We need a bench-top six-axis robot arm for the machine builders we supply. They'll build it into cells that lay a sealant bead round gearbox housings and then check the bead with a camera. So the arm should come with both on its end: the 310 ml cartridge they already use (50 mm across, 215 mm long) and their 31 mm square smart camera with an M12 socket. I expect about 1,200 a year. It sells in the upper middle of the market: cost counts, but not ahead of accuracy.

It has to carry 4 kg, tool included, with the load's centre up to 100 mm from the middle of the tool face, at a reach of 515 mm from shoulder axis to wrist centre. Waist and shoulder should manage 400°/s, and it should come back to a point within 0.05 mm. Waist and tool must each turn through at least 400° in all, so that a bead can close without unwinding. With its tool it must stay under 50 kg, so two people can lift it. The tool face is ISO 9409-1-31.5-4-M5. The customers' benches have four M8 threads on a 160 mm square and leave 300 mm front to back and 250 mm across for the base with its sockets. It stands upright, indoors, to IP40. The arm's own wiring mustn't hang where fixtures can catch it, and customers want two air lines and 24 V with six signals out on the arm for a gripper.

It runs off our existing 200 V six-axis controller, which stays in its cabinet. We have turning, milling, grinding, sheet metal, welding and an assembly hall, and regular suppliers for castings, forgings, extrusions, mouldings, rubber, plating, electronics and drive parts.

---

**What 4 kg at full stretch asks of each axis**

I start from the links. An upper arm of 235 mm, a 50 mm offset at the elbow and a forearm of 275 mm give 235 + √(50² + 275²) = 515 mm to the wrist centre. The tool face lies 85 mm further on, and the load's centre may lie another 100 mm out.

The worst static case is the arm held level. At the shoulder (J2) the load acts at about 0.70 m: 4 × 9.81 × 0.70 = 27 N m. I estimate 17 kg of arm beyond that axis with its centre 0.24 m out, which adds 40 N m, so J2 must hold 67 N m. The elbow (J3) sees 18 N m from the load and about 11 N m from forearm and wrist (5.5 kg at 0.20 m), 29 N m in all. The wrist bend (J5) sees 4 × 9.81 × 0.185 = 7.3 N m plus under 1 N m of its own, and the forearm roll (J4) the same when the wrist is bent square. The tool axis (J6) sees 3.9 N m. The waist (J1) carries no weight, only inertia.

Return within 0.05 mm decides the gearing. One arc minute of play in a planetary gearbox at J2 is 0.2 mm at 0.70 m. I therefore take strain-wave reducers with crossed-roller output bearings on all six axes. They cost more, but have practically no backlash.

J2 gets a 600 W motor of 1.91 N m. At 75% efficiency a 50:1 unit gives 72 N m, too close to 67. An 80:1 unit would turn at 5,300 rpm at 400°/s, and a greased unit of this size bears 4,800. So I order 60:1: 86 N m from the motor, limited to the reducer's rated 83 N m, and 4,500 rpm at 450°/s.

J3 could have a 100 W motor, but behind a 30:38 belt and 100:1 that gives 31 N m against 29, with almost nothing in hand at rated torque. The 150 W motor gives 46 N m. It turns 6,400 rpm at 300°/s, close to its limit of 6,500.

The other axes give, rated: J1 78 N m (400 W), J4 16 N m (100 W), J5 10 N m (100 W) and J6 6.1 N m (50 W). All exceed their loads. J1 peaks at 233 N m. Against roughly 3.3 kg m² at full stretch that is 70 rad/s², or about 0.11 s to full speed before the rotor's own inertia is counted.

**Where the motors go, and how the cables get past them**

A belt-driven J2 motor beside the axis would be 112 mm long and need 18 mm more for its pulley, 130 mm in all, where the shoulder's cheeks stand 125 mm apart. I put it on the axis inside the upper arm, driving the reducer directly. The cables then can't follow that axis all the way. They enter through a hollow hub on the right, lined to an 81 mm bore, on a steel guide that turns with the motor.

For J6, a motor in the wrist would be 70 mm long in a body of 71 mm, and its cable would have to cross J5. I keep both wrist motors in the forearm and take J6 across by belt, cross shaft and spiral mitre gears. The price is a gear pair to shim, and a J6 motor that must also follow J5.

J1 and J4 have hollow reducers with acetal tubes through them, so the harness runs inside from base to forearm. It is fine-stranded wire and thin screened cable, loose in a braid and tied on both sides of each joint that it crosses. At J1 it has 570 mm of free length: 240° over 0.57 m is 420° a metre, and at J4 200° over 0.435 m is 460°, which I expect thin wires and hoses to bear, but it is still to be tested. Two 4 mm air hoses and the hand's wires run with it to a service box under the forearm.

The mitre gears fill the middle of the wrist, so the camera cable and the cartridge's air hose can't go inside. They run outside in a spiral wrap, with a coil round the wrist for J6 and free bows at the other joints.

J1 turns ±240°. A fixed pin in one groove can't allow more than a full turn, so a loose steel dog slides 95° each way in the base and is picked up by a second groove in the shoulder. J2 and J3 have pins in arc grooves with urethane buffers. At J2 the peak of 213 N m on a 67.5 mm radius puts 3.2 kN on the pin, so it is a hardened 12 mm dowel pressed right through a boss. A full-speed impact comes on top and has yet to be calculated.

**Links that can be cast and still be put together**

Milled from solid, the upper arm would need a block of 160 × 124 × 379 mm, about 20 kg of aluminium. At 1,200 a year I choose gravity die castings in A356 for base, shoulder, right cheek, upper arm, elbow, forearm and wrist, all cored except the right cheek. They need draft, 1.5 mm of stock on machined faces, and openings where the cores can be held. The same openings let in the motors.

The hollow covers are mostly pressure die castings in A380, with walls of about 3.5 mm. The caps on elbow and wrist carry nothing and are moulded in PC-ABS. Plates and brackets are laser-cut, and hubs are turned from C45.

The upper arm has to slide onto the J2 reducer from the side, so the right cheek of the shoulder is a separate casting. J2, J3 and J5 each have a ball bearing opposite the reducer. One ring of each bearing slides, so it doesn't push against the reducer. The J2 and J3 hubs float 0.2 mm and are clamped where their bearings centre them.

The forearm hangs on eight M3 screws on a 54 mm circle. At 3.3 kN each and friction of 0.15 they hold 8 × 3.3 × 0.15 × 27 = 107 N m against J4's peak of 44, and a dowel keeps the zero.

The tool is an aluminium adapter and plates, with a slit acetal clamp for the cartridge. Air at 2 bar on the 47 mm piston gives 347 N to push out the sealant.

**Building and servicing it**

Assembly goes from the base up: J1 motor, belt and reducer; shoulder; J2 reducer; upper arm and its motor; right cheek and hub; elbow; forearm; wrist. The harness is laid while the base is open below and behind. It ends in plugs, ring lugs and push-in fittings, so nothing is soldered on the robot. Covers and tool go on last.

Each axis has a pair of reamed holes for a zeroing pin, and every reducer can be greased. The J1 and J4 belts go round the harness, so changing them means unplugging it and drawing it back.

**Check against the brief**

- Payload of 4 kg, centre within 100 mm: met on static torque at every axis; torque over a working cycle is still to be worked out. J5 has the least to spare in N m, about 8 against 10. The tool is estimated at 2.4 kg, which leaves 1.6 kg. Its own centre lies about 120 mm from the middle of the face, past the 100, but at that weight it puts under 5 N m on J5.
- Reach: met, 515 mm.
- Waist and shoulder speed: met by the gearing, 450°/s against 400, with J1's motor at 6,120 of its 6,500 rpm.
- Return within 0.05 mm: to be tested, once the reducers' repeatability has been added up over all axes.
- Turning range: met by the joints, 480° at the waist and 720° at the tool against 400°; the lines' twist is untested.
- Mass: met by estimate, 39 + 2.4 = 41.4 kg against 50.
- Tool face, bench bolts and cartridge: met, with four M5 on 31.5 mm, four 9 mm holes on a 160 mm square and a 50 mm clamp bore. Camera: its two M3 fixing threads are assumed; the buyer must confirm them.
- Space on the bench: met for the base. It is 250 mm of 300 front to back over its sockets, and about 214 mm of 250 across over the ties of the outside line. That line's waist loop swings some 280 mm from the axis above the bench, and its tail needs a hole beside the foot. Whether cells can allow both is a question for the buyer.
- IP40: to be tested. The caps and deck plates have no gaskets, so their gaps, with tolerances, must be shown to keep out a 1 mm wire.
- Enclosed wiring: met for the arm's own wires; only the tool line is outside. Fixtures can catch it, so it needs closer guiding.
- Gripper supply: met, two air outlets and an 8-pole socket.
- Controller: not shown. All motors are for 200 V, but their currents and encoder protocol must be checked against it.
- Cost: not costed.

Some weak spots remain open. At the ends of travel the tool line bends to about 12 mm radius at the wrist tie, so it is a wearing part and needs a wider bend there. J4 and J6 have software limits only, and need stops. A full-speed runaway at J3 is stopped, but tilts the pin, which already fills its 11 mm cheek and needs a thicker one. Some combined poses would bring tool or elbow against the arm, the base box or the bench, and the controller's collision check has to prevent them, if it has one: that is unconfirmed.

design.py (build123d, millimetres) builds the pieces and their assembly, and ends with product, the parts list, where each made piece names the folder of its shop programs. Its other words: bodies: what moves as one, the first standing still; joins: how the copies of a body hold; joints: a tree, each at 0 in the pose drawn; stops: copies that meet at the end of a range; couples: gears, screws, belts and cables; followers: pushed along until they touch; order: each copy with the way it comes from, and how far; show: about six seconds of the product at work; stands: false if it is held, hung or bolted down; mounted: what a wall, door or bench holds; yearly: how many are made in a year; spec: the ratings, loads, sizes and flows of such a product; drives: what moves each axis; tools: tool points with their payload; harnesses: wires and cables with their ends, holds and runs, cut to length. Part 1 of 6:

FILE: design.py
"""Six-axis bench robot, 4 kg at 515 mm, carrying a sealant cartridge and an inspection camera.

Each link is drawn in its own frame: x forward, y to the left, z up. The upper arm runs along z, the links beyond it along x.
"""

from functools import cache
from math import asin, atan2, cos, degrees, hypot, pi, radians, sin, sqrt, tan
from typing import NamedTuple

from build123d import *


X, Y, Z = Vector(1, 0, 0), Vector(0, 1, 0), Vector(0, 0, 1)
LEFT, RIGHT = 1, -1
SIDES = (LEFT, RIGHT)


def polar(radius, angle, centre=(0, 0)):
    return centre[0] + radius * cos(radians(angle)), centre[1] + radius * sin(radians(angle))


def bolt_circle(diameter, count, start=0, centre=(0, 0)):
    return [polar(diameter / 2, start + k * 360 / count, centre) for k in range(count)]


def fanned(radius, angles):
    return tuple(polar(radius, angle) for angle in angles)


def mirrored(*points):
    """Each point, and its twin on the other side of the first coordinate's zero."""
    return [(side * a, b) for a, b in points for side in SIDES]


def on_x(x, points):
    return [Vector(x, y, z) for y, z in points]


def on_y(y, points):
    return [Vector(x, y, z) for x, z in points]


def on_z(z, points):
    return [Vector(x, y, z) for x, y in points]


def on_plane(plane, points, height=0):
    return [plane.from_local_coords((a, b, height)) for a, b in points]


def facing(way, origin=(0, 0, 0)):
    """The plane through origin that looks along way."""
    return Plane(origin, x_dir=X if abs(way.X) < 1e-9 else Y, z_dir=way)


def leaning(angle):
    """Straight up, leaned forward by angle."""
    return Z.rotate(Axis.Y, angle)


# ---------------------------------------------------------------- axes
SHOULDER_HEIGHT, UPPER_ARM, ELBOW_OFFSET, FOREARM, WRIST = 350, 235, 50, 275, 85
POSE = {"J1": 13, "J2": 6.5, "J3": 111, "J4": -27, "J5": 70, "J6": 118}  # all 0 with the arm straight up
# The controller keeps to the ranges, and its collision model keeps elbow and tool off the base box, the other links and the bench.
TRAVEL = {"J1": (-240, 240), "J2": (-120, 120), "J3": (0, 161), "J4": (-200, 200), "J5": (-120, 120), "J6": (-360, 360)}
SPEED = {"J1": 450, "J2": 450, "J3": 300, "J4": 540, "J5": 623, "J6": 720}
PAYLOAD_KG, ARM_GRAMS = 4, 39000
TOOL_GRAMS = 2400  # estimate for the dispensing tool

# ---------------------------------------------------------------- shop practice
STOCK, RIM_STOCK, DRAFT, COVER_DRAFT, COVER_WALL, RESIN_WALL, RESIN_CORNER = 1.5, 1.3, 1, 3, 3.5, 2.5, 3.8
CORE_PRINT, LEAD_IN, PILOT_PLAY, RING_PRESS, PIN_PRESS, RUBBER_PRESS = 18, 0.5, 0.03, 0.02, 0.02, 0.3
GASKET, GASKET_SQUEEZED, GASKET_WIDTH = 1, 0.7, 4
GASKET_STOP = {3: 5.6, 4: 7.5}  # the ring of metal round a cover screw that bears on the housing
PITCH = {3: 0.5, 4: 0.7, 5: 0.8, 6: 1, 8: 1.25, 10: 1}
CLEARANCE = {3: 3.4, 4: 4.5, 5: 5.5, 6: 6.6, 8: 9}
HEAD = {3: 5.5, 4: 7, 5: 8.5, 6: 10, 8: 13}  # ISO 4762
KEY = {3: 2.5, 4: 3, 5: 4, 6: 5, 8: 6}
BUTTON_HEAD = {3: (5.7, 1.65), 4: (7.6, 2.2)}  # ISO 7380
DRIVER_HOLE, BARB, TUBE_PRESS, JIG_POINT = 6.5, 0.3, 0.08, 118
JOURNAL_PRESS, RING_SLIDE, BEARING_FLOAT, HUB_PLAY, CENTRE_HOLE = 0.01, 0.015, 0.3, 0.01, (3, 2.6)
KEY_END, SHIM = 0.8, (11, 1)  # shaft left beyond a key's seat; a shim's outside and thickness
GREASE_WAY, NIPPLE_THREAD, NIPPLE_SEAT, PORT_BOSS = 3, 5, 10, (9, 4)


# ---------------------------------------------------------------- drives
class Motor(NamedTuple):
    """200 V servo motor with brake and absolute encoder: flange face on z = 0, shaft toward +z, sockets toward +y."""

    watts: int
    square: float
    pilot: float
    circle: float
    screw: int
    flange: float
    shaft: float
    shaft_length: float
    shoulder: float
    stator: float
    brake: float
    encoder: float
    torque: float
    amps: float
    grams: int

    @property
    def holes(self):
        return bolt_circle(self.circle, 4, 45)

    @property
    def length(self):
        return self.stator + self.brake + self.encoder

    @property
    def spigot(self):
        return 3 if self.square > 40 else 2.5

    @property
    def power_socket(self):
        return Vector(0, self.square / 2 + 4, -20)

    @property
    def encoder_socket(self):
        return Vector(0, self.square / 2 + 4, 10 - self.length)


class Reducer(NamedTuple):
    """Silk-hat strain-wave unit: the flexspline's flange stands on z = 0, the circular spline's face is at z = length."""

    size: int
    ratio: int
    outside: float
    ring_circle: float
    ring_screws: int
    ring: float
    output: float
    output_circle: float
    output_screws: int
    screw: int
    length: float
    pilot: float
    pilot_height: float
    teeth: float
    shaft: float
    bore: float
    shaft_length: float
    rated: float
    peak: float
    grams: int
    ports: tuple = ()  # where grease goes in and comes out

    @property
    def ring_holes(self):
        return bolt_circle(self.ring_circle, self.ring_screws)

    @property
    def output_holes(self):
        return bolt_circle(self.output_circle, self.output_screws, 180 / self.output_screws)

    @property
    def thread_depth(self):
        return 2.5 * self.screw


class Pulley(NamedTuple):
    """HTD pulley with one rim, which stands on z = 0. It slides over its key up to the shaft's shoulder, and two set screws lock it there."""

    pitch: int
    teeth: int
    bore: float

    @property
    def radius(self):
        return self.teeth * self.pitch / (2 * pi) - HTD[self.pitch].cord

    @property
    def screw_tips(self):
        """One on the key, one on the shaft a quarter turn on; each lies under a tooth gap."""
        key, middle = SHAFT_KEY[self.bore], Z * HTD[self.pitch].width / 2
        tips = ((0, self.bore / 2 - key.in_shaft + key.size), (self.teeth // 4 * 360 / self.teeth, self.bore / 2))
        return [Plane(middle, Z, (*polar(1, angle), 0)).offset(radius) for angle, radius in tips]


class ParallelKey(NamedTuple):
    """DIN 6885 A: its square, the depths of its seats in shaft and hub, and its length."""

    size: int
    in_shaft: float
    in_hub: float
    length: int

    @property
    def name(self):
        return f"Key {self.size}x{self.size}x{self.length}"


class Socket(NamedTuple):
    """A square-flanged circular socket: MIL-DTL-5015 22-14 for the motors, MIL-DTL-38999 15-35 for all at 24 V or less."""

    centre: tuple
    flange: float
    holes: float
    barrel: float
    back: float
    rings: int
    pitch: float

    @property
    def screws(self):
        return mirrored((self.holes / 2, self.holes / 2), (self.holes / 2, -self.holes / 2))

    @property
    def contacts(self):
        rows = {row: 2 * self.rings - abs(row) for row in range(-self.rings, self.rings + 1)}
        return [(self.pitch * (column - last / 2), self.pitch * row * sin(radians(60))) for row, last in rows.items() for column in range(last + 1)]


class Bracket(NamedTuple):
    """A steel angle that the harness is tied to."""

    name: str
    sheet: float
    foot: float
    tongue: float

    @property
    def path(self):
        return (self.foot, 90), (self.tongue, 0)


class Profile(NamedTuple):
    cord: float
    groove: float
    depth: float
    back: float
    belt: float
    rim: float
    width: float
    tip: float
    screw: int


HTD = {3: Profile(0.38, 1.8, 1.2, 1.3, 6, 0.8, 8.6, 0.26, 3), 5: Profile(0.57, 3.2, 2.1, 1.8, 9, 1.5, 13.4, 0.43, 4)}
RIM_HEIGHT, SHAFT_STEP = 1.8, 2
KEY_3, KEY_4, KEY_5 = ParallelKey(3, 1.8, 1.4, 8), ParallelKey(4, 2.5, 1.8, 8), ParallelKey(5, 3, 2.3, 12)
SHAFT_KEY = {8: KEY_3, 12: KEY_4, 14: KEY_5, 25: KEY_3, 45: KEY_5}  # 3 on 8 is the servo makers' size; the thin hollow shafts take small keys

MOTOR_600 = Motor(600, 60, 50, 70, 5, 6, 14, 25, 5, 66, 24, 22, 1.91, 3.6, 2300)
MOTOR_400 = Motor(400, 60, 50, 70, 5, 6, 14, 25, 10, 48, 24, 22, 1.27, 2.6, 1800)
MOTOR_150 = Motor(150, 40, 30, 46, 4, 5, 8, 22, 13, 56, 20, 18, 0.48, 1.5, 800)
MOTOR_100 = Motor(100, 40, 30, 46, 4, 5, 8, 15.8, 7, 40, 20, 18, 0.32, 0.9, 650)
MOTOR_50 = Motor(50, 40, 30, 46, 4, 5, 8, 15.8, 7, 32, 20, 18, 0.16, 0.6, 520)
MOTORS = {"J1": MOTOR_400, "J2": MOTOR_600, "J3": MOTOR_150, "J4": MOTOR_100, "J5": MOTOR_100, "J6": MOTOR_50}

# Diameters, ring screws and ratings follow the stock sizes; lengths, shafts, ports and the small units' output holes are to order.
# The flat J2 unit is cut 60:1 to order, in the high-torque grade of J1, which makes up for the coarser teeth.
# With grease, size 32 may turn 4800 rpm: J1 turns 3825 at full speed, J2 4500. The fastest motor, at J3, turns 6400 of its 6500 rpm.
WAIST_PORTS, ROLL_PORTS = (37, (22.5, -22.5)), (26.5, (135, 0))  # radius and angles
ROLL_DOWEL, ROLL_DOWEL_DEPTH = fanned(26.5, (45,)), 6
GEAR_1 = Reducer(32, 50, 142, 132, 12, 22, 115, 100, 16, 5, 44, 96, 10, 82, 45, 36, 29, 99, 281, 3500, fanned(*WAIST_PORTS))
GEAR_2 = Reducer(32, 60, 142, 132, 12, 20, 115, 100, 16, 5, 30, 96, 5, 82, 28, 0, 0, 83, 213, 2400)
GEAR_3 = Reducer(20, 100, 90, 84, 12, 12, 70, 62, 16, 3, 26, 50, 2, 51, 12, 0, 12, 52, 107, 720, fanned(29, (0, 180)))
GEAR_4 = Reducer(17, 50, 80, 74, 12, 11, 62, 54, 8, 3, 22, 54, 4, 44, 25, 19, 20, 21, 44, 520, fanned(*ROLL_PORTS))
GEAR_5 = Reducer(14, 80, 70, 64, 8, 10, 54, 46, 6, 3, 20.5, 40, 0.5, 36, 8, 0, 10.3, 10, 30, 340, fanned(20, (90, 270)))
GEAR_6 = GEAR_5._replace(ratio=50, output_circle=46.5, length=19, pilot_height=2, shaft=11, shaft_length=30, rated=7, peak=23, ports=fanned(12, (90, 270)))
SHOULDER_CAM_HUB, SHOULDER_CAM_WEB, END_THREAD, OPEN_PILOT = (10, 34), 5, 12.5, 76  # the J2 unit is open, and its wave generator rides on the motor's shaft
GEARS = {"J1": GEAR_1, "J2": GEAR_2, "J3": GEAR_3, "J4": GEAR_4, "J5": GEAR_5, "J6": GEAR_6}
FLEX_FLANGE, FLEX_WALL, FLEX_END, SEAL_GAP, SEAL_HEIGHT, RUNNING_GAP = 3, 0.6, 4, 1.3, 2, 0.02
EFFICIENCY, OVERLOAD = 0.75, 3

WAIST_PULLEY, SMALL_PULLEY = Pulley(5, 25, 14), Pulley(3, 30, 8)
BELTS = {  # motor's pulley, driven pulley, pitch length
    "J1": (WAIST_PULLEY, Pulley(5, 40, GEAR_1.shaft), 300),
    "J3": (SMALL_PULLEY, Pulley(3, 38, GEAR_3.shaft), 324),
    "J4": (SMALL_PULLEY, Pulley(3, 40, GEAR_4.shaft), 189),
    "J5": (SMALL_PULLEY, Pulley(3, 21, GEAR_5.shaft), 267),
    "J6": (SMALL_PULLEY, SMALL_PULLEY, 375),
}


def centre_distance(small, large, length):
    half = (length - (small.teeth + large.teeth) * small.pitch / 2) / 4
    return half + sqrt(half**2 - (large.radius - small.radius) ** 2 / 2)


SPAN = {axis: centre_distance(*belt) for axis, belt in BELTS.items()}
BEARINGS = {"6818": (90, 115, 13), "6812": (60, 78, 10), "6809": (45, 58, 7), "688": (8, 16, 5)}  # bore, outside, width
MITRE_MODULE, MITRE_TEETH, MITRE_FRONT, MITRE_BACK, MITRE_HUB, MITRE_SCREW = 1.25, 20, 9, 23, 18, 18
PLATE, WAIST_PLATE, SLOT_TRAVEL = 4, 5, 3
PLATE_SLOTS = mirrored((12, 26), (12, -26))  # x toward the driven pulley
WAIST_SLOTS = [(x, side * 39) for x in (13, 28) for side in SIDES]
ELBOW_SLOTS = [(-28, 0), (37, 9), (37, -9)]
BRACKET_WIDTH, BRACKET_HOLE = 12, 6
TIE_HOLE, TIE_HOLE_FROM_TIP = 5.5, 12
SHORT_BRACKET, TALL_BRACKET, MEDIUM_BRACKET = Bracket("Short", 2, 13, 20), Bracket("Tall", 3, 27, 50), Bracket("Medium", 2, 19, 20)  # 50 N at the tie bends each to 130 MPa or less


# ---------------------------------------------------------------- end stops and zero holes
class Stop(NamedTuple):
    """An arc groove: its radius, and the angles at which the pin in it touches the buffer at each end.

    give: how far the pin presses each buffer in before it bears on the groove's end.
    """

    radius: float
    start: float
    end: float
    pin: float
    groove: float = 12
    give: tuple = (3, 3)

    @property
    def buffers(self):
        beyond = 2 * degrees(asin((self.pin + GROOVE_BUFFER) / 4 / self.radius))
        return fanned(self.radius, (self.start - beyond, self.end + beyond))

    @property
    def track(self):
        before, after = [degrees((give - (self.groove - self.pin) / 2) / self.radius) for give in self.give]
        return self.radius, self.start - before, self.end + after


STOP_PIN, STOP_PIN_LENGTH, ELBOW_STOP_PIN, STOP_PIN_REACH = 12, 40, 10, 6
STOP_PIN_OVER, STOP_HOLE_UNDER = 0.01, 0.03  # the m6 pin is pressed into a hole that is reamed under size
STOP_DEPTH, GROOVE_BUFFER, BUFFER, BUFFER_HEIGHT = 7.5, 12, 8, 7
OVERRUN = {"J1": 5, "J2": 0.5, "J3": 0.5, "J5": 1}
STOP_AT = {axis: (TRAVEL[axis][0] - more, TRAVEL[axis][1] + more) for axis, more in OVERRUN.items()}
# J1 turns more than once round: a groove in the shoulder picks up a dog, which slides on in a groove of the base
DOG_RADIUS, DOG_HALF, DOG_TRAVEL, DOG_WIDTH, DOG_HEIGHT = 81, 8, 95, 11.6, 15
BASE_STOP = Stop(DOG_RADIUS, -DOG_TRAVEL - DOG_HALF, DOG_TRAVEL + DOG_HALF, DOG_WIDTH)
WAIST_STOP = Stop(DOG_RADIUS, STOP_AT["J1"][0] + DOG_TRAVEL - DOG_HALF, STOP_AT["J1"][1] - DOG_TRAVEL + DOG_HALF, DOG_WIDTH)
SHOULDER_PIN, ELBOW_PIN = (67.5, 199), (51, 315)  # radius and angle in the cheek
PIN_BOSS = (69.5, SHOULDER_PIN[1] - 7, SHOULDER_PIN[1] + 7, 22)  # radius, from and to which angle, width
ARM_STOP = Stop(SHOULDER_PIN[0], *[SHOULDER_PIN[1] + end for end in STOP_AT["J2"]], STOP_PIN, STOP_PIN + 1)
ELBOW_STOP = Stop(ELBOW_PIN[0], *[ELBOW_PIN[1] + end - 90 for end in STOP_AT["J3"]], ELBOW_STOP_PIN, give=(3, 1))  # the folded forearm then lies on the upper arm
BEND_BUFFERS, BEND_BUFFER_TILT = (34, 6), 60  # along the wrist and to each side; the fork's flanks
# A pin through a pair of reamed holes sets each axis at a known angle: the hole's radius, its angle in the fixed link, and the axis's angle
ZERO_PIN, ZERO_DEPTH, FLANGE_ZERO_PIN, FLANGE_ZERO_LEVEL = 6, 6, 4, 64
ZERO = {"J1": (92, 0, 0), "J2": (89, 245, -105), "J3": (70, 180, 0), "J4": (47, 90, 0), "J5": (37, 125, 0)}


def zero_hole(axis, centre=(0, 0)):
    return polar(*ZERO[axis][:2], centre)


def zero_mate(axis, turn=0):
    radius, angle, at = ZERO[axis]
    return polar(radius, angle + at + turn)


# ---------------------------------------------------------------- base
DRUM, DRUM_WALL, BASE_TOP = 98, 12, 191
FOOT, FOOT_HEIGHT, FOOT_HOLES, FOOT_DOWELS = 204, 16, mirrored((80, 80), (80, -80)), [(60, 92), (-60, -92)]
DECK_UNDER, DECK_TOP, WAIST_PADS, STOP_LEDGE = 145, 156, 123, 178
BOTTOM_OPENING, BOTTOM_PLATE, BOTTOM_SHEET, BOTTOM_RECESS, BOTTOM_SCREWS = 168, 193, 5, 8, bolt_circle(181, 4, 45)
BRIDGE_LEVEL, BRIDGE_WIDTH, BRIDGE_LENGTH, BRIDGE_X, BRIDGE_ARM = 14.5, 15, 178, 32, (2, 62)
BRIDGE_SCREWS = [(BRIDGE_X, side * 84.5) for side in SIDES]
BOX_FACE, BOX_DEPTH, BOX_WIDTH, BOX_BOTTOM, BOX_TOP, BOX_WALL = -76, 50, 124, 18, 184, 4
BOX_SCREWS, BOX_LUG = mirrored((55, 174), (55, 88), (55, 28)), 5
BOX_WINDOW, BOX_SILL = 94, 22
PANEL_SHEET, BOX_SHEET, BOX_PANEL_WIDTH, BOX_PANEL_RIM = 2, 3, 88, 11
SOCKET_PANEL, BATTERY_PANEL = (28, 92), (96, 172)  # from, to above the floor
POWER_SOCKET, SIGNAL_SOCKET = Socket((-22, 58.5), 41.3, 31.75, 34.9, 32, 2, 5.6), Socket((27, 54), 31, 24.6, 25.4, 24, 3, 2.3)
SOCKET_FLANGE, SOCKET_WINDOWS = 3, [(33, 33.5, 90), (41.5, 38, 77)]  # half width, from, to
AIR_INLETS, EARTH_SCREWS, PLATE_EARTH = [(8, 82), (24, 82)], [(-52.5, 52), (-52.5, 130), (52.5, 52)], (4, 39)
EARTH_LUG, EARTH_TAB, LOCK_WASHER = 1.2, 0.8, 0.5
BOARD_SIZE, BOARD_HEIGHT, BOARD_SPACER = (88, 30, 1.6), 163, 6
BOARD_HOLES = [(40, 10.5), (-40, 10.5), (10, -11)]
BATTERY_HEIGHT, CELL, CELL_LENGTH, CELL_PITCH, HOLDER_SCREWS = 126, 14.3, 50.3, 21, mirrored((15, 0))
NAME_PLATE_HEIGHT, NAME_PLATE_LEVEL, NAME_PLATE_ANGLE, NAME_PLATE_SHEET = 19, 175.5, 53, 0.5
WAIST_TUBE, ROLL_TUBE, TUBE_COLLAR = (33, 29, 88, 42), (17.8, 15.5, 52, 42), 2  # outside, bore, length, collar

# ---------------------------------------------------------------- shoulder
SHOULDER_BOTTOM, SHOULDER_FLOOR = 192, 209.5
WAIST_LUG, WAIST_SPOT, WAIST_SPOT_CIRCLE, WAIST_GREASE_LEVEL = 208, 20, 91, 204
WAIST_FACE = DECK_TOP + GEAR_1.length
RIDGE, REAR_SLOPE, FRONT_SLOPE, DECK_EDGE = (11, 261), 30, 5, 4
DECK_SHEET, DECK_PLATE_WIDTH, REAR_DECK, FRONT_DECK, DECK_OPENING = 1.5, 116, 82, 58, 112
REAR_DECK_SCREWS, FRONT_DECK_SCREWS = [(62, side * 45) for side in SIDES], [(50, side * 36) for side in SIDES]
CHEEK_IN, CHEEK_OUT, CHEEK_RIM, CHEEK_WALL, CHEEK_LEDGE, CHEEK_FOOT = 62.5, 105, 95, 69.5, 212, 80
CHEEK_HEAD, CHEEK_TAIL = ((0, SHOULDER_HEIGHT), 82), ((0, 273), 59)
SCOOP, SCOOP_RADIUS, SCOOP_END = (-93, 255.5), 48.5, 91  # where the arm covers lie with J2 hard on its stop
CHEEK_SCREWS = mirrored((45, 221), (21, 234))
CHEEK_SCREW_BOSS = ((-12, 232), 14), (CHEEK_SCREWS[1], 7.8)
CHEEK_DOWELS = [(-34, 225), (47, 248)]
CHEEK_EARTH = (-22, 272)
CABLE_WINDOW = (22, 22, 235)  # wide, high, above the floor
SHOULDER_COVER_SCREWS = mirrored((45, 409), (66, 318), (38, 239))
SHOULDER_PADS = [mirrored((15, 420)), mirrored((15, 228))]
SHOULDER_SEAT, GREASE_BOSS, GREASE_WELL, GREASE_CAP = 88, (64, 44, 117), (18, 12), 14
CHEEK_STEP, CHEEK_STEP_OUT, CHEEK_BOSS, CHEEK_BOSS_OUT = ((0, 263), 57), 99, (-48, 220), 92
CHEEK_FRONT, CHEEK_FOOT_HOLES, DRUM_HOLE = 61, [(67, 263), (75.5, 263)], (7, 197)
SHOULDER_HUB = (95, 84, 113, 104)  # pilot, bore, flange, bolt circle
SHOULDER_TUBE, SHOULDER_BARB = (81, 92, 1.5), 1.4  # bore, collar, radius of its mouths; what its barb adds to the diameter
HUB_FLANGE, HUB_FLOAT = 4, 0.2  # the hubs of J2 and J3 can shift so far each way before they are clamped

# ---------------------------------------------------------------- upper arm
BARREL, ARM_HALF, ARM_WALL, CROTCH = 80, 61, 6, 161
ARM_FRONT, ARM_FRONT_LEAN, ARM_BACK_LEAN = 49, 19, 2.5  # the front face's distance from J2, and the leans
HOLLOW_HALF, HOLLOW_SLOPE = 34, 54  # the front is hollowed for the folded forearm, and cones out to two round flanges
# The three output holes behind the hollow stay empty
ARM_SCREWS = bolt_circle(GEAR_2.output_circle, GEAR_2.output_screws, ARM_FRONT_LEAN)[2:-1]
ARM_RELIEF_LEVEL, ARM_RELIEF_SPOT, CONE_HOLE = 53, 7, (66, 40)
FORK_IN, FORK_OUT, FORK_STEP = 51, 62, [(-80, 140), (-30, 140), (-30, 175), (-52, 197), (-80, 178)]
FORK_NOTCH, FORK_NOTCH_PLAY = 64.8, 0.8  # the folded forearm's collar lies in a notch of each cheek, from this radius about J3
ARM_COVER_LEAN = 17
ARM_HEAD = ((0, UPPER_ARM), 64)
ARM_TAIL = (polar(SPAN["J3"], 270 - ARM_COVER_LEAN, ARM_HEAD[0]), 44)
ARM_COVER_HEIGHT, ARM_COVER_APEX, ARM_COVER_CROWN, ARM_COVER_LUG = 31, (-10, 200), 1000, 22.3
ARM_COVER_SCREWS = [(-52, 208), (22, 287), (-67, 131), (32.5, 183.5), (-4, 110)]
ARM_COVER_PADS = [[(6, 276), (35, 266)], [(-52, 180), (-57, 150)], [(14, 157), (0, 130)]]
PANEL_CENTRE, PANEL_LEAN, PANEL_SIZE, PANEL_SCREWS = (-73, 0, 89), 4, 106, mirrored((44, 45), (44, -45))
PANEL_WINDOW, ARM_MOTOR_FACE, ARM_MOTOR_SPOTS = 78, 48, mirrored((11, 11), (11, -11))
MOTOR_SEAL, MOTOR_SEAL_GROOVE = 1.5, (54, 1.15)  # the cord of the O-ring round the J2 motor's spigot, which its flange squeezes by 23%
ZERO_LUG, LUG_HOLES, LUG_SCREW = 76, [polar(70, angle, ARM_HEAD[0]) for angle in (145, 165)], 156
ELBOW_HUB = (80, 54, 98, 89)  # pilot, bore, flange, bolt circle
ELBOW_SEAT = 60

# ---------------------------------------------------------------- elbow
ELBOW_BARREL, ELBOW_HALF, ELBOW_FRONT, ELBOW_WALL = 61, 50, 64, 5
CROWN_CENTRE, CROWN, CROWN_FLAT, CROWN_FACET = (25, 14), 97, 33, 24
ELBOW_NOSE, NOSE_TIP = ((8, 48), (40, 61.5, 120)), 3  # along J4, radius and blend: the elbow swells to the collar's round; its least thickness beside the fork
FORK_SWEEP = {LEFT: ZERO_LUG + 6, RIGHT: ARM_HEAD[1] + 2}  # the nose stands back so far from J3, for the fork and its lug
SEAM_LEAN, SEAM_DISTANCE, CAP_BOTTOM, CAP_LUG = -57, 45, -60, 4
CAP_SCREWS = mirrored((43, -34), (24, 89))
ROLL_SEAT, BULKHEAD, ROLL_PADS = 50, 42, 28
ELBOW_BRACKET, ELBOW_EARTH = mirrored((27, 74))
ELBOW_FACE = ELBOW_SEAT + GEAR_3.ring - GEAR_3.length
OUTPUT_WALL, ELBOW_SCREW_ANGLE = 7, 15
LINE_BORE, LINE_BORE_CAP = 28, (30, 4)  # elbow and wrist are bored through their output walls, and a cap shuts the hole
# A boss of the J4 motor plate stands over one of the output holes; it and the one opposite stay empty.
ELBOW_SCREWS = [hole for k, hole in enumerate(bolt_circle(GEAR_3.output_circle, GEAR_3.output_screws, ELBOW_SCREW_ANGLE)) if k % 8 != 1]

# ---------------------------------------------------------------- forearm
# Elbow nose, collar and the rear of the covers lie on one gentle taper about the J4 axis
COLLAR, COLLAR_START, COLLAR_END, COLLAR_TAPER = 64, 65, 92, 6
COLLAR_RIM, COLLAR_RAMP, COLLAR_BLEND = 68, 77, 16  # above and below, the round collar falls to the flats of the body
ROLL_GREASE_LEVEL, ROLL_GREASE_SEATS, ROLL_WASHER = 75.5, (59.5, 64), (3.2, 8, 4)
FOREARM_HALF, FOREARM_SIDE, FOREARM_OUT, WRIST_FORK = 45.5, 52, 69, 39.5
FOREARM_BEVEL, FOREARM_BEVEL_SLOPE, FOREARM_NOSE = 4, 14, FOREARM + 3
FOREARM_ROOM, FOREARM_ROOM_END, FORK_ROOT, FORK_NOSE, FORK_RELIEF = 38, 202, 207, 226, 4
ROLL_FACE = ROLL_SEAT + GEAR_4.length
FORK_BORE = 56  # the J5 ball bearing's seat, before it is finished in line with the reducer's
ROLL_BORE, ROLL_BACK_FACE = 40, 64  # the screws' seat inside the forearm is milled through this bore
BEND_SEAT, FOREARM_PADS = 45.5, 50
FOREARM_REAR_SCREWS, FOREARM_REAR_LUG = [(100, 34), (100, -34)], 3.3
FOREARM_FRONT_SCREWS, FOREARM_COVER_LUG = [(219, 35), (219, -35), (FOREARM + 39.5, 0)], 7.3
FOREARM_COVER_SCREWS = FOREARM_REAR_SCREWS + FOREARM_FRONT_SCREWS
FOREARM_COVER_HOLES, FOREARM_COVER_RING, FOREARM_COVER_EDGE = [(172, 27), (172, -27)], 0.6, 14
BELT_WAY, BELT_WAY_WALL = 19.5, 2.2  # the cover is thinner over the pulleys, to this radius
FOREARM_BOSSES, FOREARM_BOSS = [(208, side * 45) for side in SIDES], 10
TOP_PLATE_CENTRE, TOP_PLATE, TOP_PLATE_SCREWS = 143, (124, 74), mirrored((56, 31), (56, -31))
SERVICE_CENTRE, SERVICE_BOX, SERVICE_LEVEL, SERVICE_LUG = 128, (66, 78, 14), -44, 9
SERVICE_SCREWS, AIR_OUTLETS = [(-24, 0), (10, 30), (10, -30)], mirrored((19, 7))
HAND_SOCKET, HAND_SOCKET_PITCH, UNION_PITCH = (-10, 7), 1, 0.75  # M8 x 1 as in IEC 61076-2-104, and the air unions' M8 x 0.75

# ---------------------------------------------------------------- wrist
WRIST_BARREL, WRIST_HALF, WRIST_FRONT, WRIST_BACK, WRIST_ROOM = 44, 38, 40, -31, 30
BEND_FACE = BEND_SEAT + GEAR_5.ring - GEAR_5.length
WRIST_COVER_SCREWS, WRIST_COVER_LUG = mirrored((32, 0)), 3
NOSE_SQUARE, NOSE_NECK, NOSE_END, NOSE_SCREWS, NOSE_LUG = 57, 68, 75, mirrored((30.5, 30.5), (30.5, -30.5)), 13
NOSE_TOP_SCREWS, WRIST_CLIP_HOLE, WRIST_CLIP_SEAT = mirrored((12.5, 45)), (21, 33), 35.5
NOSE_POCKETS = bolt_circle(80, 4, 35) + bolt_circle(80, 4, 55)
WRIST_HUB_PILOT, WRIST_HUB_END, WRIST_HUB_SCREWS = LINE_BORE, 52, bolt_circle(36, 3)
WRIST_BEARING_LEVEL, WRIST_HUB_SEAT, WRIST_COLLAR, GEAR_ROOM_CAP = 43, 37, 48, (47, 7)
WRIST_GREASE, WRIST_GREASE_SEAT, WRIST_GREASE_WAY = [(33, side * 18) for side in SIDES], 36.5, -27
FLANGE, FLANGE_SEAL = 55, (63, 5)
FLANGE_FACE = WRIST_FRONT + GEAR_6.length
FLANGE_SPIGOT, FLANGE_RECESS, FLANGE_STEP, FLANGE_CIRCLE = 40, 20, 6, 31.5  # ISO 9409-1-31.5-4-M5
FLANGE_HOLES, FLANGE_DOWEL = bolt_circle(FLANGE_CIRCLE, 4, 45), bolt_circle(FLANGE_CIRCLE, 1)

# ---------------------------------------------------------------- tool
ADAPTER, ADAPTER_HEIGHT, ADAPTER_SCREWS = 62, 24, bolt_circle(50, 4)
TOOL_SHEET, TOOL_HALF, TOOL_BACK, TOOL_FRONT = 10, 63, -31, 116
CAMERA_ARM, CAMERA_ARM_WIDTH = 130, 48
CAMERA_LEVEL = TOOL_BACK + CAMERA_ARM_WIDTH - 16
ANGLE_SHEET, ANGLE_RADIUS, ANGLE_PATH = 6, 10, ((36, 90), (51, 45), (98, 0))
ANGLE_START = TOOL_FRONT - ANGLE_SHEET - ANGLE_RADIUS - ANGLE_PATH[0][0]
ANGLE_SCREWS, GUSSET_SHEET = [(9, y) for y in (-45, -17, 17, 45)], 4
GUSSETS = [side * (TOOL_HALF - GUSSET_SHEET / 2) for side in (RIGHT, 0, LEFT)]
CLAMP_START, CLAMP_HEIGHT, CLAMP_HALF, CLAMP_DEPTH, CLAMP_EAR, CLAMP_SLIT = 68, 39, 35, 112, 14, 4
CLAMP_BOLTS, CLAMP_SCREW = mirrored((52, 13)), 103
CARTRIDGE, CARTRIDGE_LENGTH, CARTRIDGE_OFFSET, CARTRIDGE_END, NOZZLE = 50, 215, 69, 47, 68
CAMERA, CAMERA_LENGTH, CAMERA_START, LENS, LENS_LENGTH = 31, 63, 30, 29, 32
CAMERA_MOUNT, CAMERA_MOUNT_SCREWS, CAMERA_SCREWS = (32, 58), mirrored((5, 5)), [(0, 24), (0, 48)]
CAMERA_SLOT = (11, 35, 5, 3)  # wide, long, corner radius, deep
ADAPTER_DOWELS, ANGLE_DOWELS, CLAMP_DOWELS, CAMERA_DOWELS = bolt_circle(52, 2, 45), [(9, -31), (9, 31)], mirrored((30, 13)), mirrored((12.5, 5))
CARTRIDGE_WALL, PISTON_DEPTH, AIR_PLUG, AIR_ELBOW, AIR_ELBOW_TURN = 1.5, 30, (11, 27), (14, 5), 112  # the plug's faces under the rim; the elbow's reach and height
CAMERA_CABLE, TOOL_HOSE, TOOL_LINE = 3, 4, 8.5  # the tool line is both of them in one spiral wrap
TIE_MOUNT = (16, 9, 5)
TOOL_TIES = {"tool": ((-23, -58), 50), "hose": ((100, -46), -85)}  # each mount's screw, and the way its bridge points
# Two posts on the left carry the tool line clear of the forearm's and the upper arm's covers
TIE_POST, POST_STUD, POST_THREAD, POST_SEAT = 35, 5, 8, 9
WRIST_POST, ELBOW_POST, ELBOW_POST_TURN = Vector(64, 33.8, 0), Vector(54, 56, 74), -120
ARM_TIE_TURN, SHOULDER_TIE_TURN, BASE_TIES = 165, -70, [(0, 90), (0, 40)]

# ---------------------------------------------------------------- frames of the links in the pose
FRAME = {"base": Location()}
FRAME["shoulder"] = Rot(0, 0, POSE["J1"])
FRAME["upper arm"] = FRAME["shoulder"] * Pos(0, 0, SHOULDER_HEIGHT) * Rot(0, POSE["J2"], 0)
FRAME["elbow"] = FRAME["upper arm"] * Pos(0, 0, UPPER_ARM) * Rot(0, POSE["J3"] - 90, 0)
FRAME["forearm"] = FRAME["elbow"] * Pos(0, 0, ELBOW_OFFSET) * Rot(POSE["J4"], 0, 0)
FRAME["wrist"] = FRAME["forearm"] * Pos(FOREARM, 0, 0) * Rot(0, POSE["J5"], 0)
FRAME["flange"] = FRAME["wrist"] * Pos(WRIST, 0, 0) * Rot(POSE["J6"], 0, 0)

SEAM = Plane(leaning(SEAM_LEAN) * SEAM_DISTANCE, x_dir=-Y, z_dir=leaning(SEAM_LEAN))
ROLL_AXIS = Plane((0, 0, ELBOW_OFFSET), -Z, X)
PANEL_SEAT = facing(leaning(PANEL_LEAN - 90), PANEL_CENTRE)
REAR_DECK_SEAT = Plane((RIDGE[0], 0, RIDGE[1]), x_dir=leaning(-90 - REAR_SLOPE), z_dir=leaning(-REAR_SLOPE)).offset(-DECK_SHEET)
FRONT_DECK_SEAT = Plane((RIDGE[0], 0, RIDGE[1]), x_dir=leaning(90 + FRONT_SLOPE), z_dir=leaning(FRONT_SLOPE)).offset(-DECK_SHEET)
TOP_PLATE_SEAT = facing(Z, (TOP_PLATE_CENTRE, 0, FOREARM_HALF - PANEL_SHEET))
SERVICE_SEAT = facing(-Z, (SERVICE_CENTRE, 0, SERVICE_LEVEL))
BOX_SEAT = Plane((BOX_FACE, 0, 0), x_dir=-Y, z_dir=-X)
BOARD_SEAT = Plane((BOX_FACE, 0, BOARD_HEIGHT), x_dir=-Y, z_dir=-X)
HAND_SEAT = facing(Y, (SERVICE_CENTRE + HAND_SOCKET[0], SERVICE_BOX[1] / 2 - 1, SERVICE_LEVEL - HAND_SOCKET[1]))
LUG_SCREW_SEAT = facing(leaning(90 - LUG_SCREW), (0, (FORK_IN + FORK_OUT) / 2, UPPER_ARM)).offset(ZERO_LUG)
# Grease nipple and relief plug of J1 and J4, and the relief plug of J2
WAIST_GREASE = [Plane((0, 0, WAIST_GREASE_LEVEL), Z, (*polar(1, angle), 0)).offset(DRUM) for angle in WAIST_PORTS[1]]
ROLL_GREASE = [facing(side * Y, (ROLL_GREASE_LEVEL, 0, z)).offset(seat) for side, (_, z), seat in zip((RIGHT, LEFT), GEAR_4.ports, ROLL_GREASE_SEATS)]
ARM_RELIEF_SEAT = round(ARM_FRONT + (ARM_RELIEF_LEVEL - 4 - HOLLOW_HALF) * tan(radians(HOLLOW_SLOPE)))
ARM_RELIEF = facing(leaning(90 - ARM_FRONT_LEAN), (0, ARM_RELIEF_LEVEL, 0)).offset(ARM_RELIEF_SEAT)


def bend_buffer(side, y):
    """The face of a J5 buffer in the fork's upper (1) or lower (-1) flank; the wrist meets its outer edge first."""
    edge = Vector(BEND_BUFFERS[0] + BUFFER / 2, y, side * WRIST_HALF).rotate(Axis.Y, -side * STOP_AT["J5"][1])
    return facing(leaning(90 - side * (90 - BEND_BUFFER_TILT)), X * FOREARM + edge + leaning(90 + side * BEND_BUFFER_TILT) * BUFFER / 2)


BEND_BUFFER_SEATS = [bend_buffer(side, across * BEND_BUFFERS[1]) for side in SIDES for across in SIDES]

# Each motor's flange face: z along its shaft, x toward the pulley that it drives.
MOTOR_SEAT = {
    "J1": Plane((-SPAN["J1"], 0, WAIST_PADS - WAIST_PLATE), X, Z),
    "J2": Plane((0, ARM_MOTOR_FACE, 0), -X, Y),
    "J3": Plane(on_y(-FORK_OUT, [ARM_TAIL[0]])[0], leaning(ARM_COVER_LEAN), -Y),
    "J4": Plane((ROLL_PADS - PLATE, 0, ELBOW_OFFSET - SPAN["J4"]), Z, X),
    "J5": Plane((FOREARM - SPAN["J5"], -FOREARM_PADS, 0), X, -Y),
    "J6": Plane((FOREARM - SPAN["J6"], FOREARM_PADS, 0), X, Y),
}
MOTOR_LINK = {"J1": "base", "J2": "upper arm", "J3": "upper arm", "J4": "elbow", "J5": "forearm", "J6": "forearm"}
MOTOR_TURN = {"J1": 180, "J2": -90, "J3": 180, "J4": -90, "J5": 0, "J6": 180}
GEAR_SEAT = {
    "J1": facing(Z, (0, 0, DECK_TOP)),
    "J2": facing(-Y, (0, SHOULDER_SEAT, SHOULDER_HEIGHT)),
    "J3": facing(Y, (0, -ELBOW_SEAT - GEAR_3.ring, UPPER_ARM)),
    "J4": facing(X, (ROLL_SEAT, 0, ELBOW_OFFSET)),
    "J5": facing(Y, (FOREARM, -BEND_SEAT - GEAR_5.ring, 0)),
    "J6": facing(X, (WRIST_FRONT, 0, 0)),
}


def pulley_faces(axis):
    """The middle of the driven pulley's open end and of its rim: it lies level with the motor's, the other way round."""
    level, width = MOTORS[axis].shoulder, HTD[BELTS[axis][0].pitch].width
    return [MOTOR_SEAT[axis].from_local_coords((SPAN[axis], 0, z)) for z in (level, level + width)]


INPUT_SHOULDER = {GEARS[axis]: max(GEAR_SEAT[axis].to_local_coords(face).Z for face in pulley_faces(axis)) for axis in ("J1", "J3", "J4", "J5")}
# The cable guide stands on a pad in the upper arm and reaches out through the shoulder hub: x toward the right cheek, y up
ARM_PADS, GUIDE_FOOT, GUIDE_PITCH, GUIDE_NECK, GUIDE_TIES = 11, (26, 61.5), 18, (60, 29.5), [(31, 44), (84, 5)]
GUIDE_SEAT = Plane((ARM_PADS, 0, 0), -Y, -X)
GUIDE_SCREWS = bolt_circle(GUIDE_PITCH, 2, 0, GUIDE_FOOT)
# Each cable bracket's screw: z away from the casting, x toward the bracket's tongue
BRACKET_SEAT = {
    "inlet": ("base", Plane((*BRIDGE_ARM, BRIDGE_LEVEL), -Y, Z), TALL_BRACKET),
    "over waist": ("shoulder", Plane((*polar(33, -67.5), WAIST_LUG + 6), -X, Z), SHORT_BRACKET),
    "cheek": ("shoulder", Plane((16, -CHEEK_WALL, 270), -X, -Y), SHORT_BRACKET),
    "arm": ("upper arm", Plane((ARM_PADS, 26, 72), -Y, -X), SHORT_BRACKET),
    "fork": ("upper arm", Plane((-8, FORK_OUT, 160), leaning(ARM_COVER_LEAN - 90), Y), SHORT_BRACKET),
    "elbow": ("elbow", Plane((ROLL_PADS, *ELBOW_BRACKET), -Z, -X), TALL_BRACKET),
    "forearm": ("forearm", Plane((ROLL_FACE + OUTPUT_WALL, 0, -25), Z, X), MEDIUM_BRACKET),
}


# ================================================================ sketches and features that many pieces share
def outline(*corners):
    """A polygon through (x, y) or (x, y, corner radius)."""
    with BuildSketch() as sketch:
        Polygon(*[corner[:2] for corner in corners], align=None)
        for x, y, *radius in corners:
            if radius:
                fillet(sketch.vertices().sort_by_distance((x, y, 0))[0], radius[0])
    return sketch.sketch


def oblong(x0, x1, y0, y1, radius=0):
    return outline(*[(x, y, radius) if radius else (x, y) for x, y in ((x0, y0), (x1, y0), (x1, y1), (x0, y1))])


def centred(width, height, radius=0, centre=(0, 0)):
    return oblong(centre[0] - width / 2, centre[0] + width / 2, centre[1] - height / 2, centre[1] + height / 2, radius)


def disc(radius, centre=(0, 0)):
    with BuildSketch() as sketch:
        with Locations(centre):
            Circle(radius)
    return sketch.sketch


def slot(length, width, angle=0):
    with BuildSketch() as sketch:
        SlotOverall(length, width, rotation=angle)
    return sketch.sketch


def arc_slot(radius, start, end, width):
    with BuildSketch() as sketch:
        with BuildLine(mode=Mode.PRIVATE):
            middle = CenterArc((0, 0), radius, start, end - start)
        SlotArc(middle, width)
    return sketch.sketch


def pear(head, tail, inset=0):
    """Two circles, each (centre, radius), and their common tangents."""
    (a, ra), (b, rb) = head, tail
    ra, rb = ra - inset, rb - inset
    along = degrees(atan2(b[1] - a[1], b[0] - a[0]))
    spread = 90 - degrees(asin((ra - rb) / hypot(b[0] - a[0], b[1] - a[1])))
    with BuildSketch() as sketch:
        with BuildLine():
            ThreePointArc(*[polar(ra, along + turn, a) for turn in (spread, 180, -spread)])
            ThreePointArc(*[polar(rb, along + turn, b) for turn in (-spread, 0, spread)])
            for turn in (spread, -spread):
                Line(polar(ra, along + turn, a), polar(rb, along + turn, b))
        make_face()
    return sketch.sketch


def prism(sketch, start, end, plane=Plane.XY, taper=0):
    """The sketch on a plane, from start to end along its normal."""
    with BuildPart() as part:
        extrude(sketch, end - start, taper=taper)
    return plane.offset(start) * part.part


def slab(sketch, y0, y1, taper=0):
    """A side view (x, z) from y0 to y1, narrowing toward y1."""
    if y1 < y0:
        return prism(sketch, -y0, -y1, Plane.XZ, taper)
    return prism(sketch, y0, y1, Plane.XZ, taper).mirror(Plane.XZ)


def drafted(sketch, half):
    """A side view drawn both ways from the parting at y = 0."""
    return slab(sketch, 0, half, DRAFT) + slab(sketch, 0, -half, DRAFT)


def rod(diameter, start, end, plane=Plane.XY, centre=(0, 0), taper=0):
    return prism(disc(diameter / 2, centre), start, end, plane, taper)


def turned(*corners):
    """A half section (radius, z) revolved about z."""
    with BuildPart() as part:
        revolve(Plane.XZ * outline(*corners), Axis.Z)
    return part.part


def cut(*shapes):
    add(shapes, mode=Mode.SUBTRACT)


def key_place(shaft, middle):
    """A key on a shaft's +x side, its middle at that z."""
    return Pos(shaft / 2 - SHAFT_KEY[shaft].in_shaft, 0, middle) * Rot(0, 90, 0)


def key_level(shaft, end):
    """The middle of the key at a shaft's end, for an end at +z or -z."""
    return end - (KEY_END + SHAFT_KEY[shaft].length / 2) * (1 if end > 0 else -1)


def key_seat(shaft, middle):
    return key_place(shaft, middle) * make_key(SHAFT_KEY[shaft])


def keyway(bore, start, end):
    key = SHAFT_KEY[bore]
    return prism(oblong(0, bore / 2 + key.in_hub, -key.size / 2, key.size / 2), start, end)


class Cut(NamedTuple):
    """A machined feature. It opens toward way, goes depth below its points and clears the metal to above over them."""

    kind: str
    name: str
    way: Vector
    points: list
    size: float | tuple
    depth: float = 0
    above: float = 0
    point: float = 140
    pitch: float = 0


def faced(name, way, centre, width, height, above=4):
    return Cut("face", name, way, [Vector(centre)], (width, height, 0), 0, above)


def pocketed(name, way, centre, width, height, radius, above=4):
    return Cut("pocket", name, way, [Vector(centre)], (width, height, radius), 0, above)


def recessed(name, way, centre, diameter, depth, above=0):
    return Cut("recess", name, way, [Vector(centre)], diameter, depth, above)


def bored(name, way, centre, diameter, depth):
    """An H7 seat with a lead-in."""
    return Cut("seat", name, way, [Vector(centre)], diameter, depth)


def bearing_seat(name, way, centre, bearing, depth=0):
    """An N7 seat for a ball bearing's outer ring."""
    _, outside, width = BEARINGS[bearing]
    return bored(name, way, centre, outside - RING_PRESS, depth or width)


def line_bored(name, way, centre, diameter, depth, rough=0):
    """A bore in the far wall, finished through the near one. rough: the hole that an earlier set-up has left."""
    return Cut("line", name, way, [Vector(centre)], (diameter, rough), depth)


def back_faced(name, way, centre, diameter, depth, bore):
    """The hidden side of a wall, milled by a disc cutter that comes in through the wall's bore."""
    return Cut("back", name, way, [Vector(centre)], (diameter, bore), depth)


def chamfered(name, way, centre, diameter):
    return Cut("mouth", name, way, [Vector(centre)], diameter, 2 * LEAD_IN)


def spotted(name, way, points, diameter, above=3):
    return Cut("spot", name, way, points, diameter, 0, above)


def drilled(name, way, points, diameter, depth, above=0):
    return Cut("drill", name, way, points, diameter, depth, above)


def reamed(name, way, points, diameter, depth, above=0):
    return Cut("ream", name, way, points, diameter, depth, above)


def pin_seats(name, way, points, diameter, depth):
    """The press seats of an m6 dowel, reamed under size, and of its diamond pin, whose shank is over size."""
    return [reamed(f"{name} dowel", way, points[:1], diameter - PIN_PRESS, depth), reamed(f"{name} diamond pin", way, points[1:], diameter, depth)]


def tapped(name, way, points, thread, depth, above=0, pitch=0):
    return Cut("tap", name, way, points, thread, depth, above, pitch=pitch or PITCH[thread])


def in_jig(feature):
    """A blind hole as the drill press leaves it, with a twist drill's point."""
    return feature._replace(point=JIG_POINT)


def keyed(name, shaft, middle):
    """A closed seat for a DIN 6885 A key."""
    key = SHAFT_KEY[shaft]
    return Cut("key", name, X, [Vector(shaft / 2, 0, middle)], (key.size, key.length), key.in_shaft, STOCK)


def stop_groove(way, centre, stop):
    """The groove and the seats of its two buffers; the angles are those of a view from the right or from above."""
    if way == Y:
        stop = stop._replace(start=-stop.end, end=-stop.start, give=stop.give[::-1])
    seats = on_plane(facing(way, centre), stop.buffers, -STOP_DEPTH)
    return [spotted("stop buffers", way, seats, GROOVE_BUFFER - 0.2, STOP_DEPTH + 0.5), Cut("groove", "stop groove", way, [Vector(centre)], stop, STOP_DEPTH, 0.5)]


def grease_way(seat, length, thread=6, above=1):
    """The thread of a nipple or relief plug, and the passage behind it."""
    way, wide = seat.z_dir, max(length - 11 * GREASE_WAY, NIPPLE_THREAD + 5)
    return [
        tapped("grease point", way, [seat.origin], thread, NIPPLE_THREAD + 2, above),
        in_jig(drilled("grease way", way, [seat.origin], thread - PITCH[thread], wide)),
        in_jig(drilled("grease way", way, [seat.origin - way * wide], GREASE_WAY, length - wide)),
    ]


def gasket_bed(rim, screws, thread):
    """A cover's rim: faced, then milled back by the squeezed gasket, all but a stop round each screw."""
    box = rim.bounding_box()
    stops = faced("stops", -Z, (round(box.center().X), round(box.center().Y), -GASKET_SQUEEZED), round(box.size.X) + 6, round(box.size.Y) + 6)
    return [stops, Cut("bed", "gasket bed", -Z, [Vector()], (rim, GASKET_STOP[thread], screws), 0, GASKET)]


def bracket_thread(name, depth=8):
    seat = BRACKET_SEAT[name][1]
    return tapped("cable bracket", seat.z_dir, [seat.origin], 4, depth)


def pilot_hole(feature):
    """Diameter and full depth of the drill that makes or starts a hole."""
    if feature.kind == "tap":
        return round(feature.size - feature.pitch, 1), feature.depth + 2 * feature.pitch
    if feature.kind == "ream":
        return round(feature.size - 0.2, 1), feature.depth + (0.05 if feature.point == JIG_POINT else 1)
    return feature.size, feature.depth

def removed(feature):
    """The room that one copy of a feature takes, about its own point."""
    if feature.kind in ("face", "pocket"):
        return prism(centred(*feature.size), 0, feature.above)
    if feature.kind == "groove":
        return prism(arc_slot(*feature.size.track, feature.size.groove), -feature.depth, feature.above)
    if feature.kind in ("line", "back"):
        return rod(feature.size[0], -feature.depth, 0)
    if feature.kind == "key":
        return prism(slot(*feature.size[::-1], 90), -feature.depth, feature.above)
    if feature.kind == "bed":
        rim, stop, screws = feature.size
        box = rim.bounding_box()
        return facing(feature.way).location.inverse() * plate(oblong(box.min.X - 1, box.max.X + 1, box.min.Y - 1, box.max.Y + 1), -feature.above, (stop, screws))
    radius, floor, top = feature.size / 2, -feature.depth, feature.above
    if feature.kind in ("recess", "spot"):
        return rod(feature.size, floor, top)
    if feature.kind in ("seat", "mouth"):
        return turned((0, floor), (radius, floor), (radius, -LEAD_IN), (radius + LEAD_IN, 0), (0, 0))
    drill, depth = pilot_hole(feature)
    step = [(drill / 2, floor), (radius, floor)] if feature.kind != "drill" else []
    return turned((0, -depth - drill / 2 / tan(radians(feature.point / 2))), (drill / 2, -depth), *step, (radius, top), (0, top))


def machine(features):
    rooms = [(feature, removed(feature)) for feature in features]
    add([room.moved(facing(feature.way, point).location) for feature, room in rooms for point in feature.points], mode=Mode.SUBTRACT)


def dish(sketch, height, edge, start=-RIM_STOCK, crown=None):
    """The drafted body of a cover, its top flat or crowned (centre, radius), its edge rounded."""
    with BuildPart() as part:
        add(prism(sketch, start, height + bool(crown), taper=COVER_DRAFT))
        if crown:
            with Locations((*crown[0], height - crown[1])):
                Sphere(crown[1], rotation=(90, 0, 0), mode=Mode.INTERSECT)
        fillet([e for e in part.edges() if e.bounding_box().min.Z > (start + height) / 2], edge)
    return part.part


def wells(points, thread, lug, height, rim=0):
    """The cored screw wells of a cover, each with its hole; lug and height count from the rim."""
    hole, head, slope = CLEARANCE[thread] / 2, HEAD[thread] / 2 + 0.55, tan(radians(DRAFT))
    well = turned((0, -2), (hole, -2), (hole + (lug + 2) * slope, lug), (head, lug), (head + 2 * (height - lug) * slope, height), (0, height))
    return [Pos(x, y, rim) * well for x, y in points]


def posts(points, diameter, height):
    """Screw bosses that hang from a cover's top, thinnest at its rim."""
    post = turned((0, -3), (diameter / 2, -3), (diameter / 2 + (height + 3) * tan(radians(2)), height), (0, height))
    return [Pos(x, y) * post for x, y in points]


def lugs(points, diameter, height, rim):
    """Screw bosses that a web joins to the nearest wall of a cast cover."""
    radius, edges = diameter / 2 + height * tan(radians(2)), [rim.wire().closest_points((*point, 0))[0] for point in points]
    return [prism(pear((point, radius), ((edge.X, edge.Y), radius)), -height, 4, taper=2).mirror(Plane.XY) for point, edge in zip(points, edges)]


def pad(points, start, end):
    """The raised strip round a pair of tapped holes for the user's cable clips."""
    return prism(pear((points[0], 6.5), (points[1], 6.5)), start, end, taper=10)


def legs(path, sheet, radius):
    """The underside of each flat of a folded strip, starting along x."""
    places = [Location()]
    for length, angle in path[:-1]:
        places.append(places[-1] * Pos(length, 0, sheet + radius) * Rot(0, -angle, 0) * Pos(0, 0, -sheet - radius))
    return [Plane(place) for place in places]


def folded(path, sheet, radius, width):
    with BuildPart() as part:
        for leg, (length, angle) in zip(legs(path, sheet, radius), path):
            extrude(leg * oblong(0, length, -width / 2, width / 2), sheet)
            if angle:
                section = Plane(leg.from_local_coords((length, 0, 0)), leg.y_dir, leg.x_dir) * oblong(-width / 2, width / 2, 0, sheet)
                revolve(section, Axis(leg.from_local_coords((length, 0, sheet + radius)), -Y), angle)
    return part.part


def plate(sketch, sheet, *holes):
    """A flat blank with holes, each (diameter, points)."""
    with BuildPart() as part:
        with BuildSketch():
            add(sketch)
            for diameter, points in holes:
                with Locations(*points):
                    Circle(diameter / 2, mode=Mode.SUBTRACT)
        extrude(amount=sheet)
    return part.part


def gasket(rim, screws, thread):
    """A foam frame inside rim, with an eye round each of the cover's stops."""
    eye, web = GASKET_STOP[thread] / 2 + 0.1, thread / 2
    with BuildPart() as part:
        with BuildSketch():
            add(rim)
            offset(amount=-GASKET_WIDTH, mode=Mode.SUBTRACT)
            for screw in screws:
                edge = rim.wire().closest_points((*screw, 0))[0]
                add(pear((screw, eye + web), ((edge.X, edge.Y), eye + web)))
            add(rim, mode=Mode.INTERSECT)
            with Locations(*screws):
                Circle(eye, mode=Mode.SUBTRACT)
        extrude(amount=GASKET)
    return part.part


# ================================================================ base
@cache
def base_skin():
    """The outside as cast: drum, flat for the box, square foot."""
    back, top = BOX_FACE - 2.5, BASE_TOP + 3
    with BuildPart() as part:
        add(rod(2 * DRUM, 5, top + 1))
        add(drafted(outline((back, 0), (110, 0), (110, top), (-110, top), (-110, BOX_TOP + 2), (back, BOX_TOP + 2)), DRUM + 1), mode=Mode.INTERSECT)
        add(drafted(oblong(-FOOT / 2, FOOT / 2, -3, FOOT_HEIGHT, 3), FOOT / 2) & prism(centred(FOOT + 2, FOOT + 2, 16), -4, FOOT_HEIGHT + 1))
    return part.part


@cache
def base_room():
    """The core: motor room under the deck, reducer well over it"""
    inside = 2 * (DRUM - DRUM_WALL)
    pads = [(x - SPAN["J1"], y) for x, y in WAIST_SLOTS]
    with BuildPart() as part:
        add(rod(inside, FOOT_HEIGHT + 2, DECK_UNDER))
        add(rod(inside, DECK_TOP + STOCK, STOP_LEDGE))
        fillet(part.edges().filter_by(GeomType.CIRCLE), 3)
        split(bisect_by=Plane.YZ.offset(BOX_FACE + 12))
        add(rod(BOTTOM_OPENING + 4, -CORE_PRINT, BOTTOM_RECESS - STOCK))
        add(prism(disc(BOTTOM_OPENING / 2) & oblong(BOX_FACE + 12, DRUM, -DRUM, DRUM), 0, BOX_SILL))
        add(rod(GEAR_1.pilot - 2 * STOCK, DECK_UNDER - 1, BASE_TOP))
        add(rod(GEAR_1.outside - 1, DECK_TOP + STOCK, BASE_TOP + CORE_PRINT))
        add(prism(oblong(-BOX_WINDOW / 2, BOX_WINDOW / 2, BOX_SILL, DECK_UNDER + 0.5, 5), -20, CORE_PRINT, BOX_SEAT))
        for first, second in (pads[::2], pads[1::2]):
            cut(prism(pear((first, 7), (second, 7)), WAIST_PADS - STOCK, DECK_UNDER + 1))
    return part.part


BASE_CUTS = [  # foot, reducer seat, motor pads and box face
    faced("foot", -Z, (0, 0, 0), FOOT + 4, FOOT + 4),
    recessed("bottom plate", -Z, (0, 0, 0), BOTTOM_PLATE + 1, BOTTOM_RECESS),
    tapped("bottom plate", -Z, on_z(BOTTOM_RECESS, BOTTOM_SCREWS), 4, 8.5),
    drilled("foot bolts", -Z, on_z(0, FOOT_HOLES), CLEARANCE[8], FOOT_HEIGHT),
    reamed("locating pins", -Z, on_z(0, FOOT_DOWELS), ZERO_PIN, 10),
    pocketed("cable bridge", -Z, (BRIDGE_X, 0, BRIDGE_LEVEL), BRIDGE_WIDTH + 1, BRIDGE_LENGTH + 1, 7.5, BRIDGE_LEVEL - BOTTOM_RECESS + 2),
    tapped("cable bridge", -Z, on_z(BRIDGE_LEVEL, BRIDGE_SCREWS), 4, 9.5),
    spotted("motor pads", -Z, on_plane(MOTOR_SEAT["J1"], WAIST_SLOTS + [(x + 7.5, y) for x, y in WAIST_SLOTS[:2]], WAIST_PLATE), 17),
    tapped("motor plate", -Z, on_plane(MOTOR_SEAT["J1"], WAIST_SLOTS, WAIST_PLATE), 5, 10),
    faced("top rim", Z, (0, 0, BASE_TOP), 2 * DRUM + 4, 2 * DRUM + 4),
    recessed("reducer well", Z, (0, 0, BASE_TOP), GEAR_1.outside + 2, BASE_TOP - DECK_TOP),
    bored("reducer pilot", Z, (0, 0, DECK_TOP), GEAR_1.pilot, DECK_TOP - DECK_UNDER + 1),
    tapped("reducer", Z, on_z(DECK_TOP, GEAR_1.ring_holes), 5, 12.5),
    spotted("foot bolts", Z, on_z(FOOT_HEIGHT - 2.5, FOOT_HOLES), 18),
    *stop_groove(Z, (0, 0, BASE_TOP), BASE_STOP),
    reamed("J1 zero", Z, on_z(BASE_TOP, [zero_hole("J1")]), ZERO_PIN, ZERO_DEPTH),
    pocketed("box face", -X, (BOX_FACE, 0, (BOX_BOTTOM + BOX_TOP + 1) / 2), BOX_WIDTH + 26, BOX_TOP - BOX_BOTTOM + 2, 10),
    tapped("box", -X, on_plane(BOX_SEAT, BOX_SCREWS), 4, 8),
    tapped("earth", -X, on_plane(BOX_SEAT, EARTH_SCREWS), 4, 13.5),
    tapped("board", -X, on_plane(BOARD_SEAT, BOARD_HOLES), 3, 5.5),
    tapped("tie mounts", Y, on_y(DRUM, BASE_TIES), 4, 7),
]


@cache
def make_base():
    with BuildPart() as part:
        add(base_skin())
        cut(base_room())
        machine(BASE_CUTS)
    return part.part


def panel_screws(panel):
    return mirrored(*[(BOX_PANEL_WIDTH / 2 - 5, level) for level in (panel[0] + 5, panel[1] - 5)])


def panel_outline(panel, inset=0):
    return oblong(inset - BOX_PANEL_WIDTH / 2, BOX_PANEL_WIDTH / 2 - inset, panel[0] + inset / 2, panel[1] - inset / 2, 4)


def box_outline():
    return oblong(-BOX_WIDTH / 2, BOX_WIDTH / 2, BOX_BOTTOM, BOX_TOP, 11)


@cache
def base_box_skin():
    """A deep cover with a groove along its side for each screw."""
    with BuildPart() as part:
        add(prism(box_outline(), -RIM_STOCK, BOX_DEPTH + BOX_SHEET, taper=1.5))
        fillet(part.edges().group_by(Axis.Z)[-1], 9)
        for x, y in BOX_SCREWS:
            groove = pear(((x, -y), 5.5), ((1.3 * x, -y), 5.5 if BOX_BOTTOM + 20 < y < BOX_TOP - 20 else 12))
            cut(prism(groove, -BOX_DEPTH - BOX_SHEET - 1, -BOX_LUG - 1, facing(-Z), taper=1.5))
    return part.part


@cache
def base_box_room():
    half = BOX_WIDTH / 2 - BOX_WALL
    with BuildPart() as part:
        add(prism(oblong(-half, half, BOX_BOTTOM + BOX_WALL, BOX_TOP - BOX_WALL, 8), -3, BOX_DEPTH - BOX_WALL, taper=1.5))
        fillet(part.edges().group_by(Axis.Z)[-1], 4)
        for x, y in BOX_SCREWS:
            cut(prism(pear(((x, -y), 9.5), ((1.3 * x, -y), 16)), -BOX_DEPTH, 4, facing(-Z), taper=1.5))
        for window in (panel_outline(BATTERY_PANEL, BOX_PANEL_RIM), *[oblong(-wide, wide, low, high, 4) for wide, low, high in SOCKET_WINDOWS]):
            add(prism(window, BOX_DEPTH - 7, BOX_DEPTH + BOX_SHEET, taper=2))
    return part.part
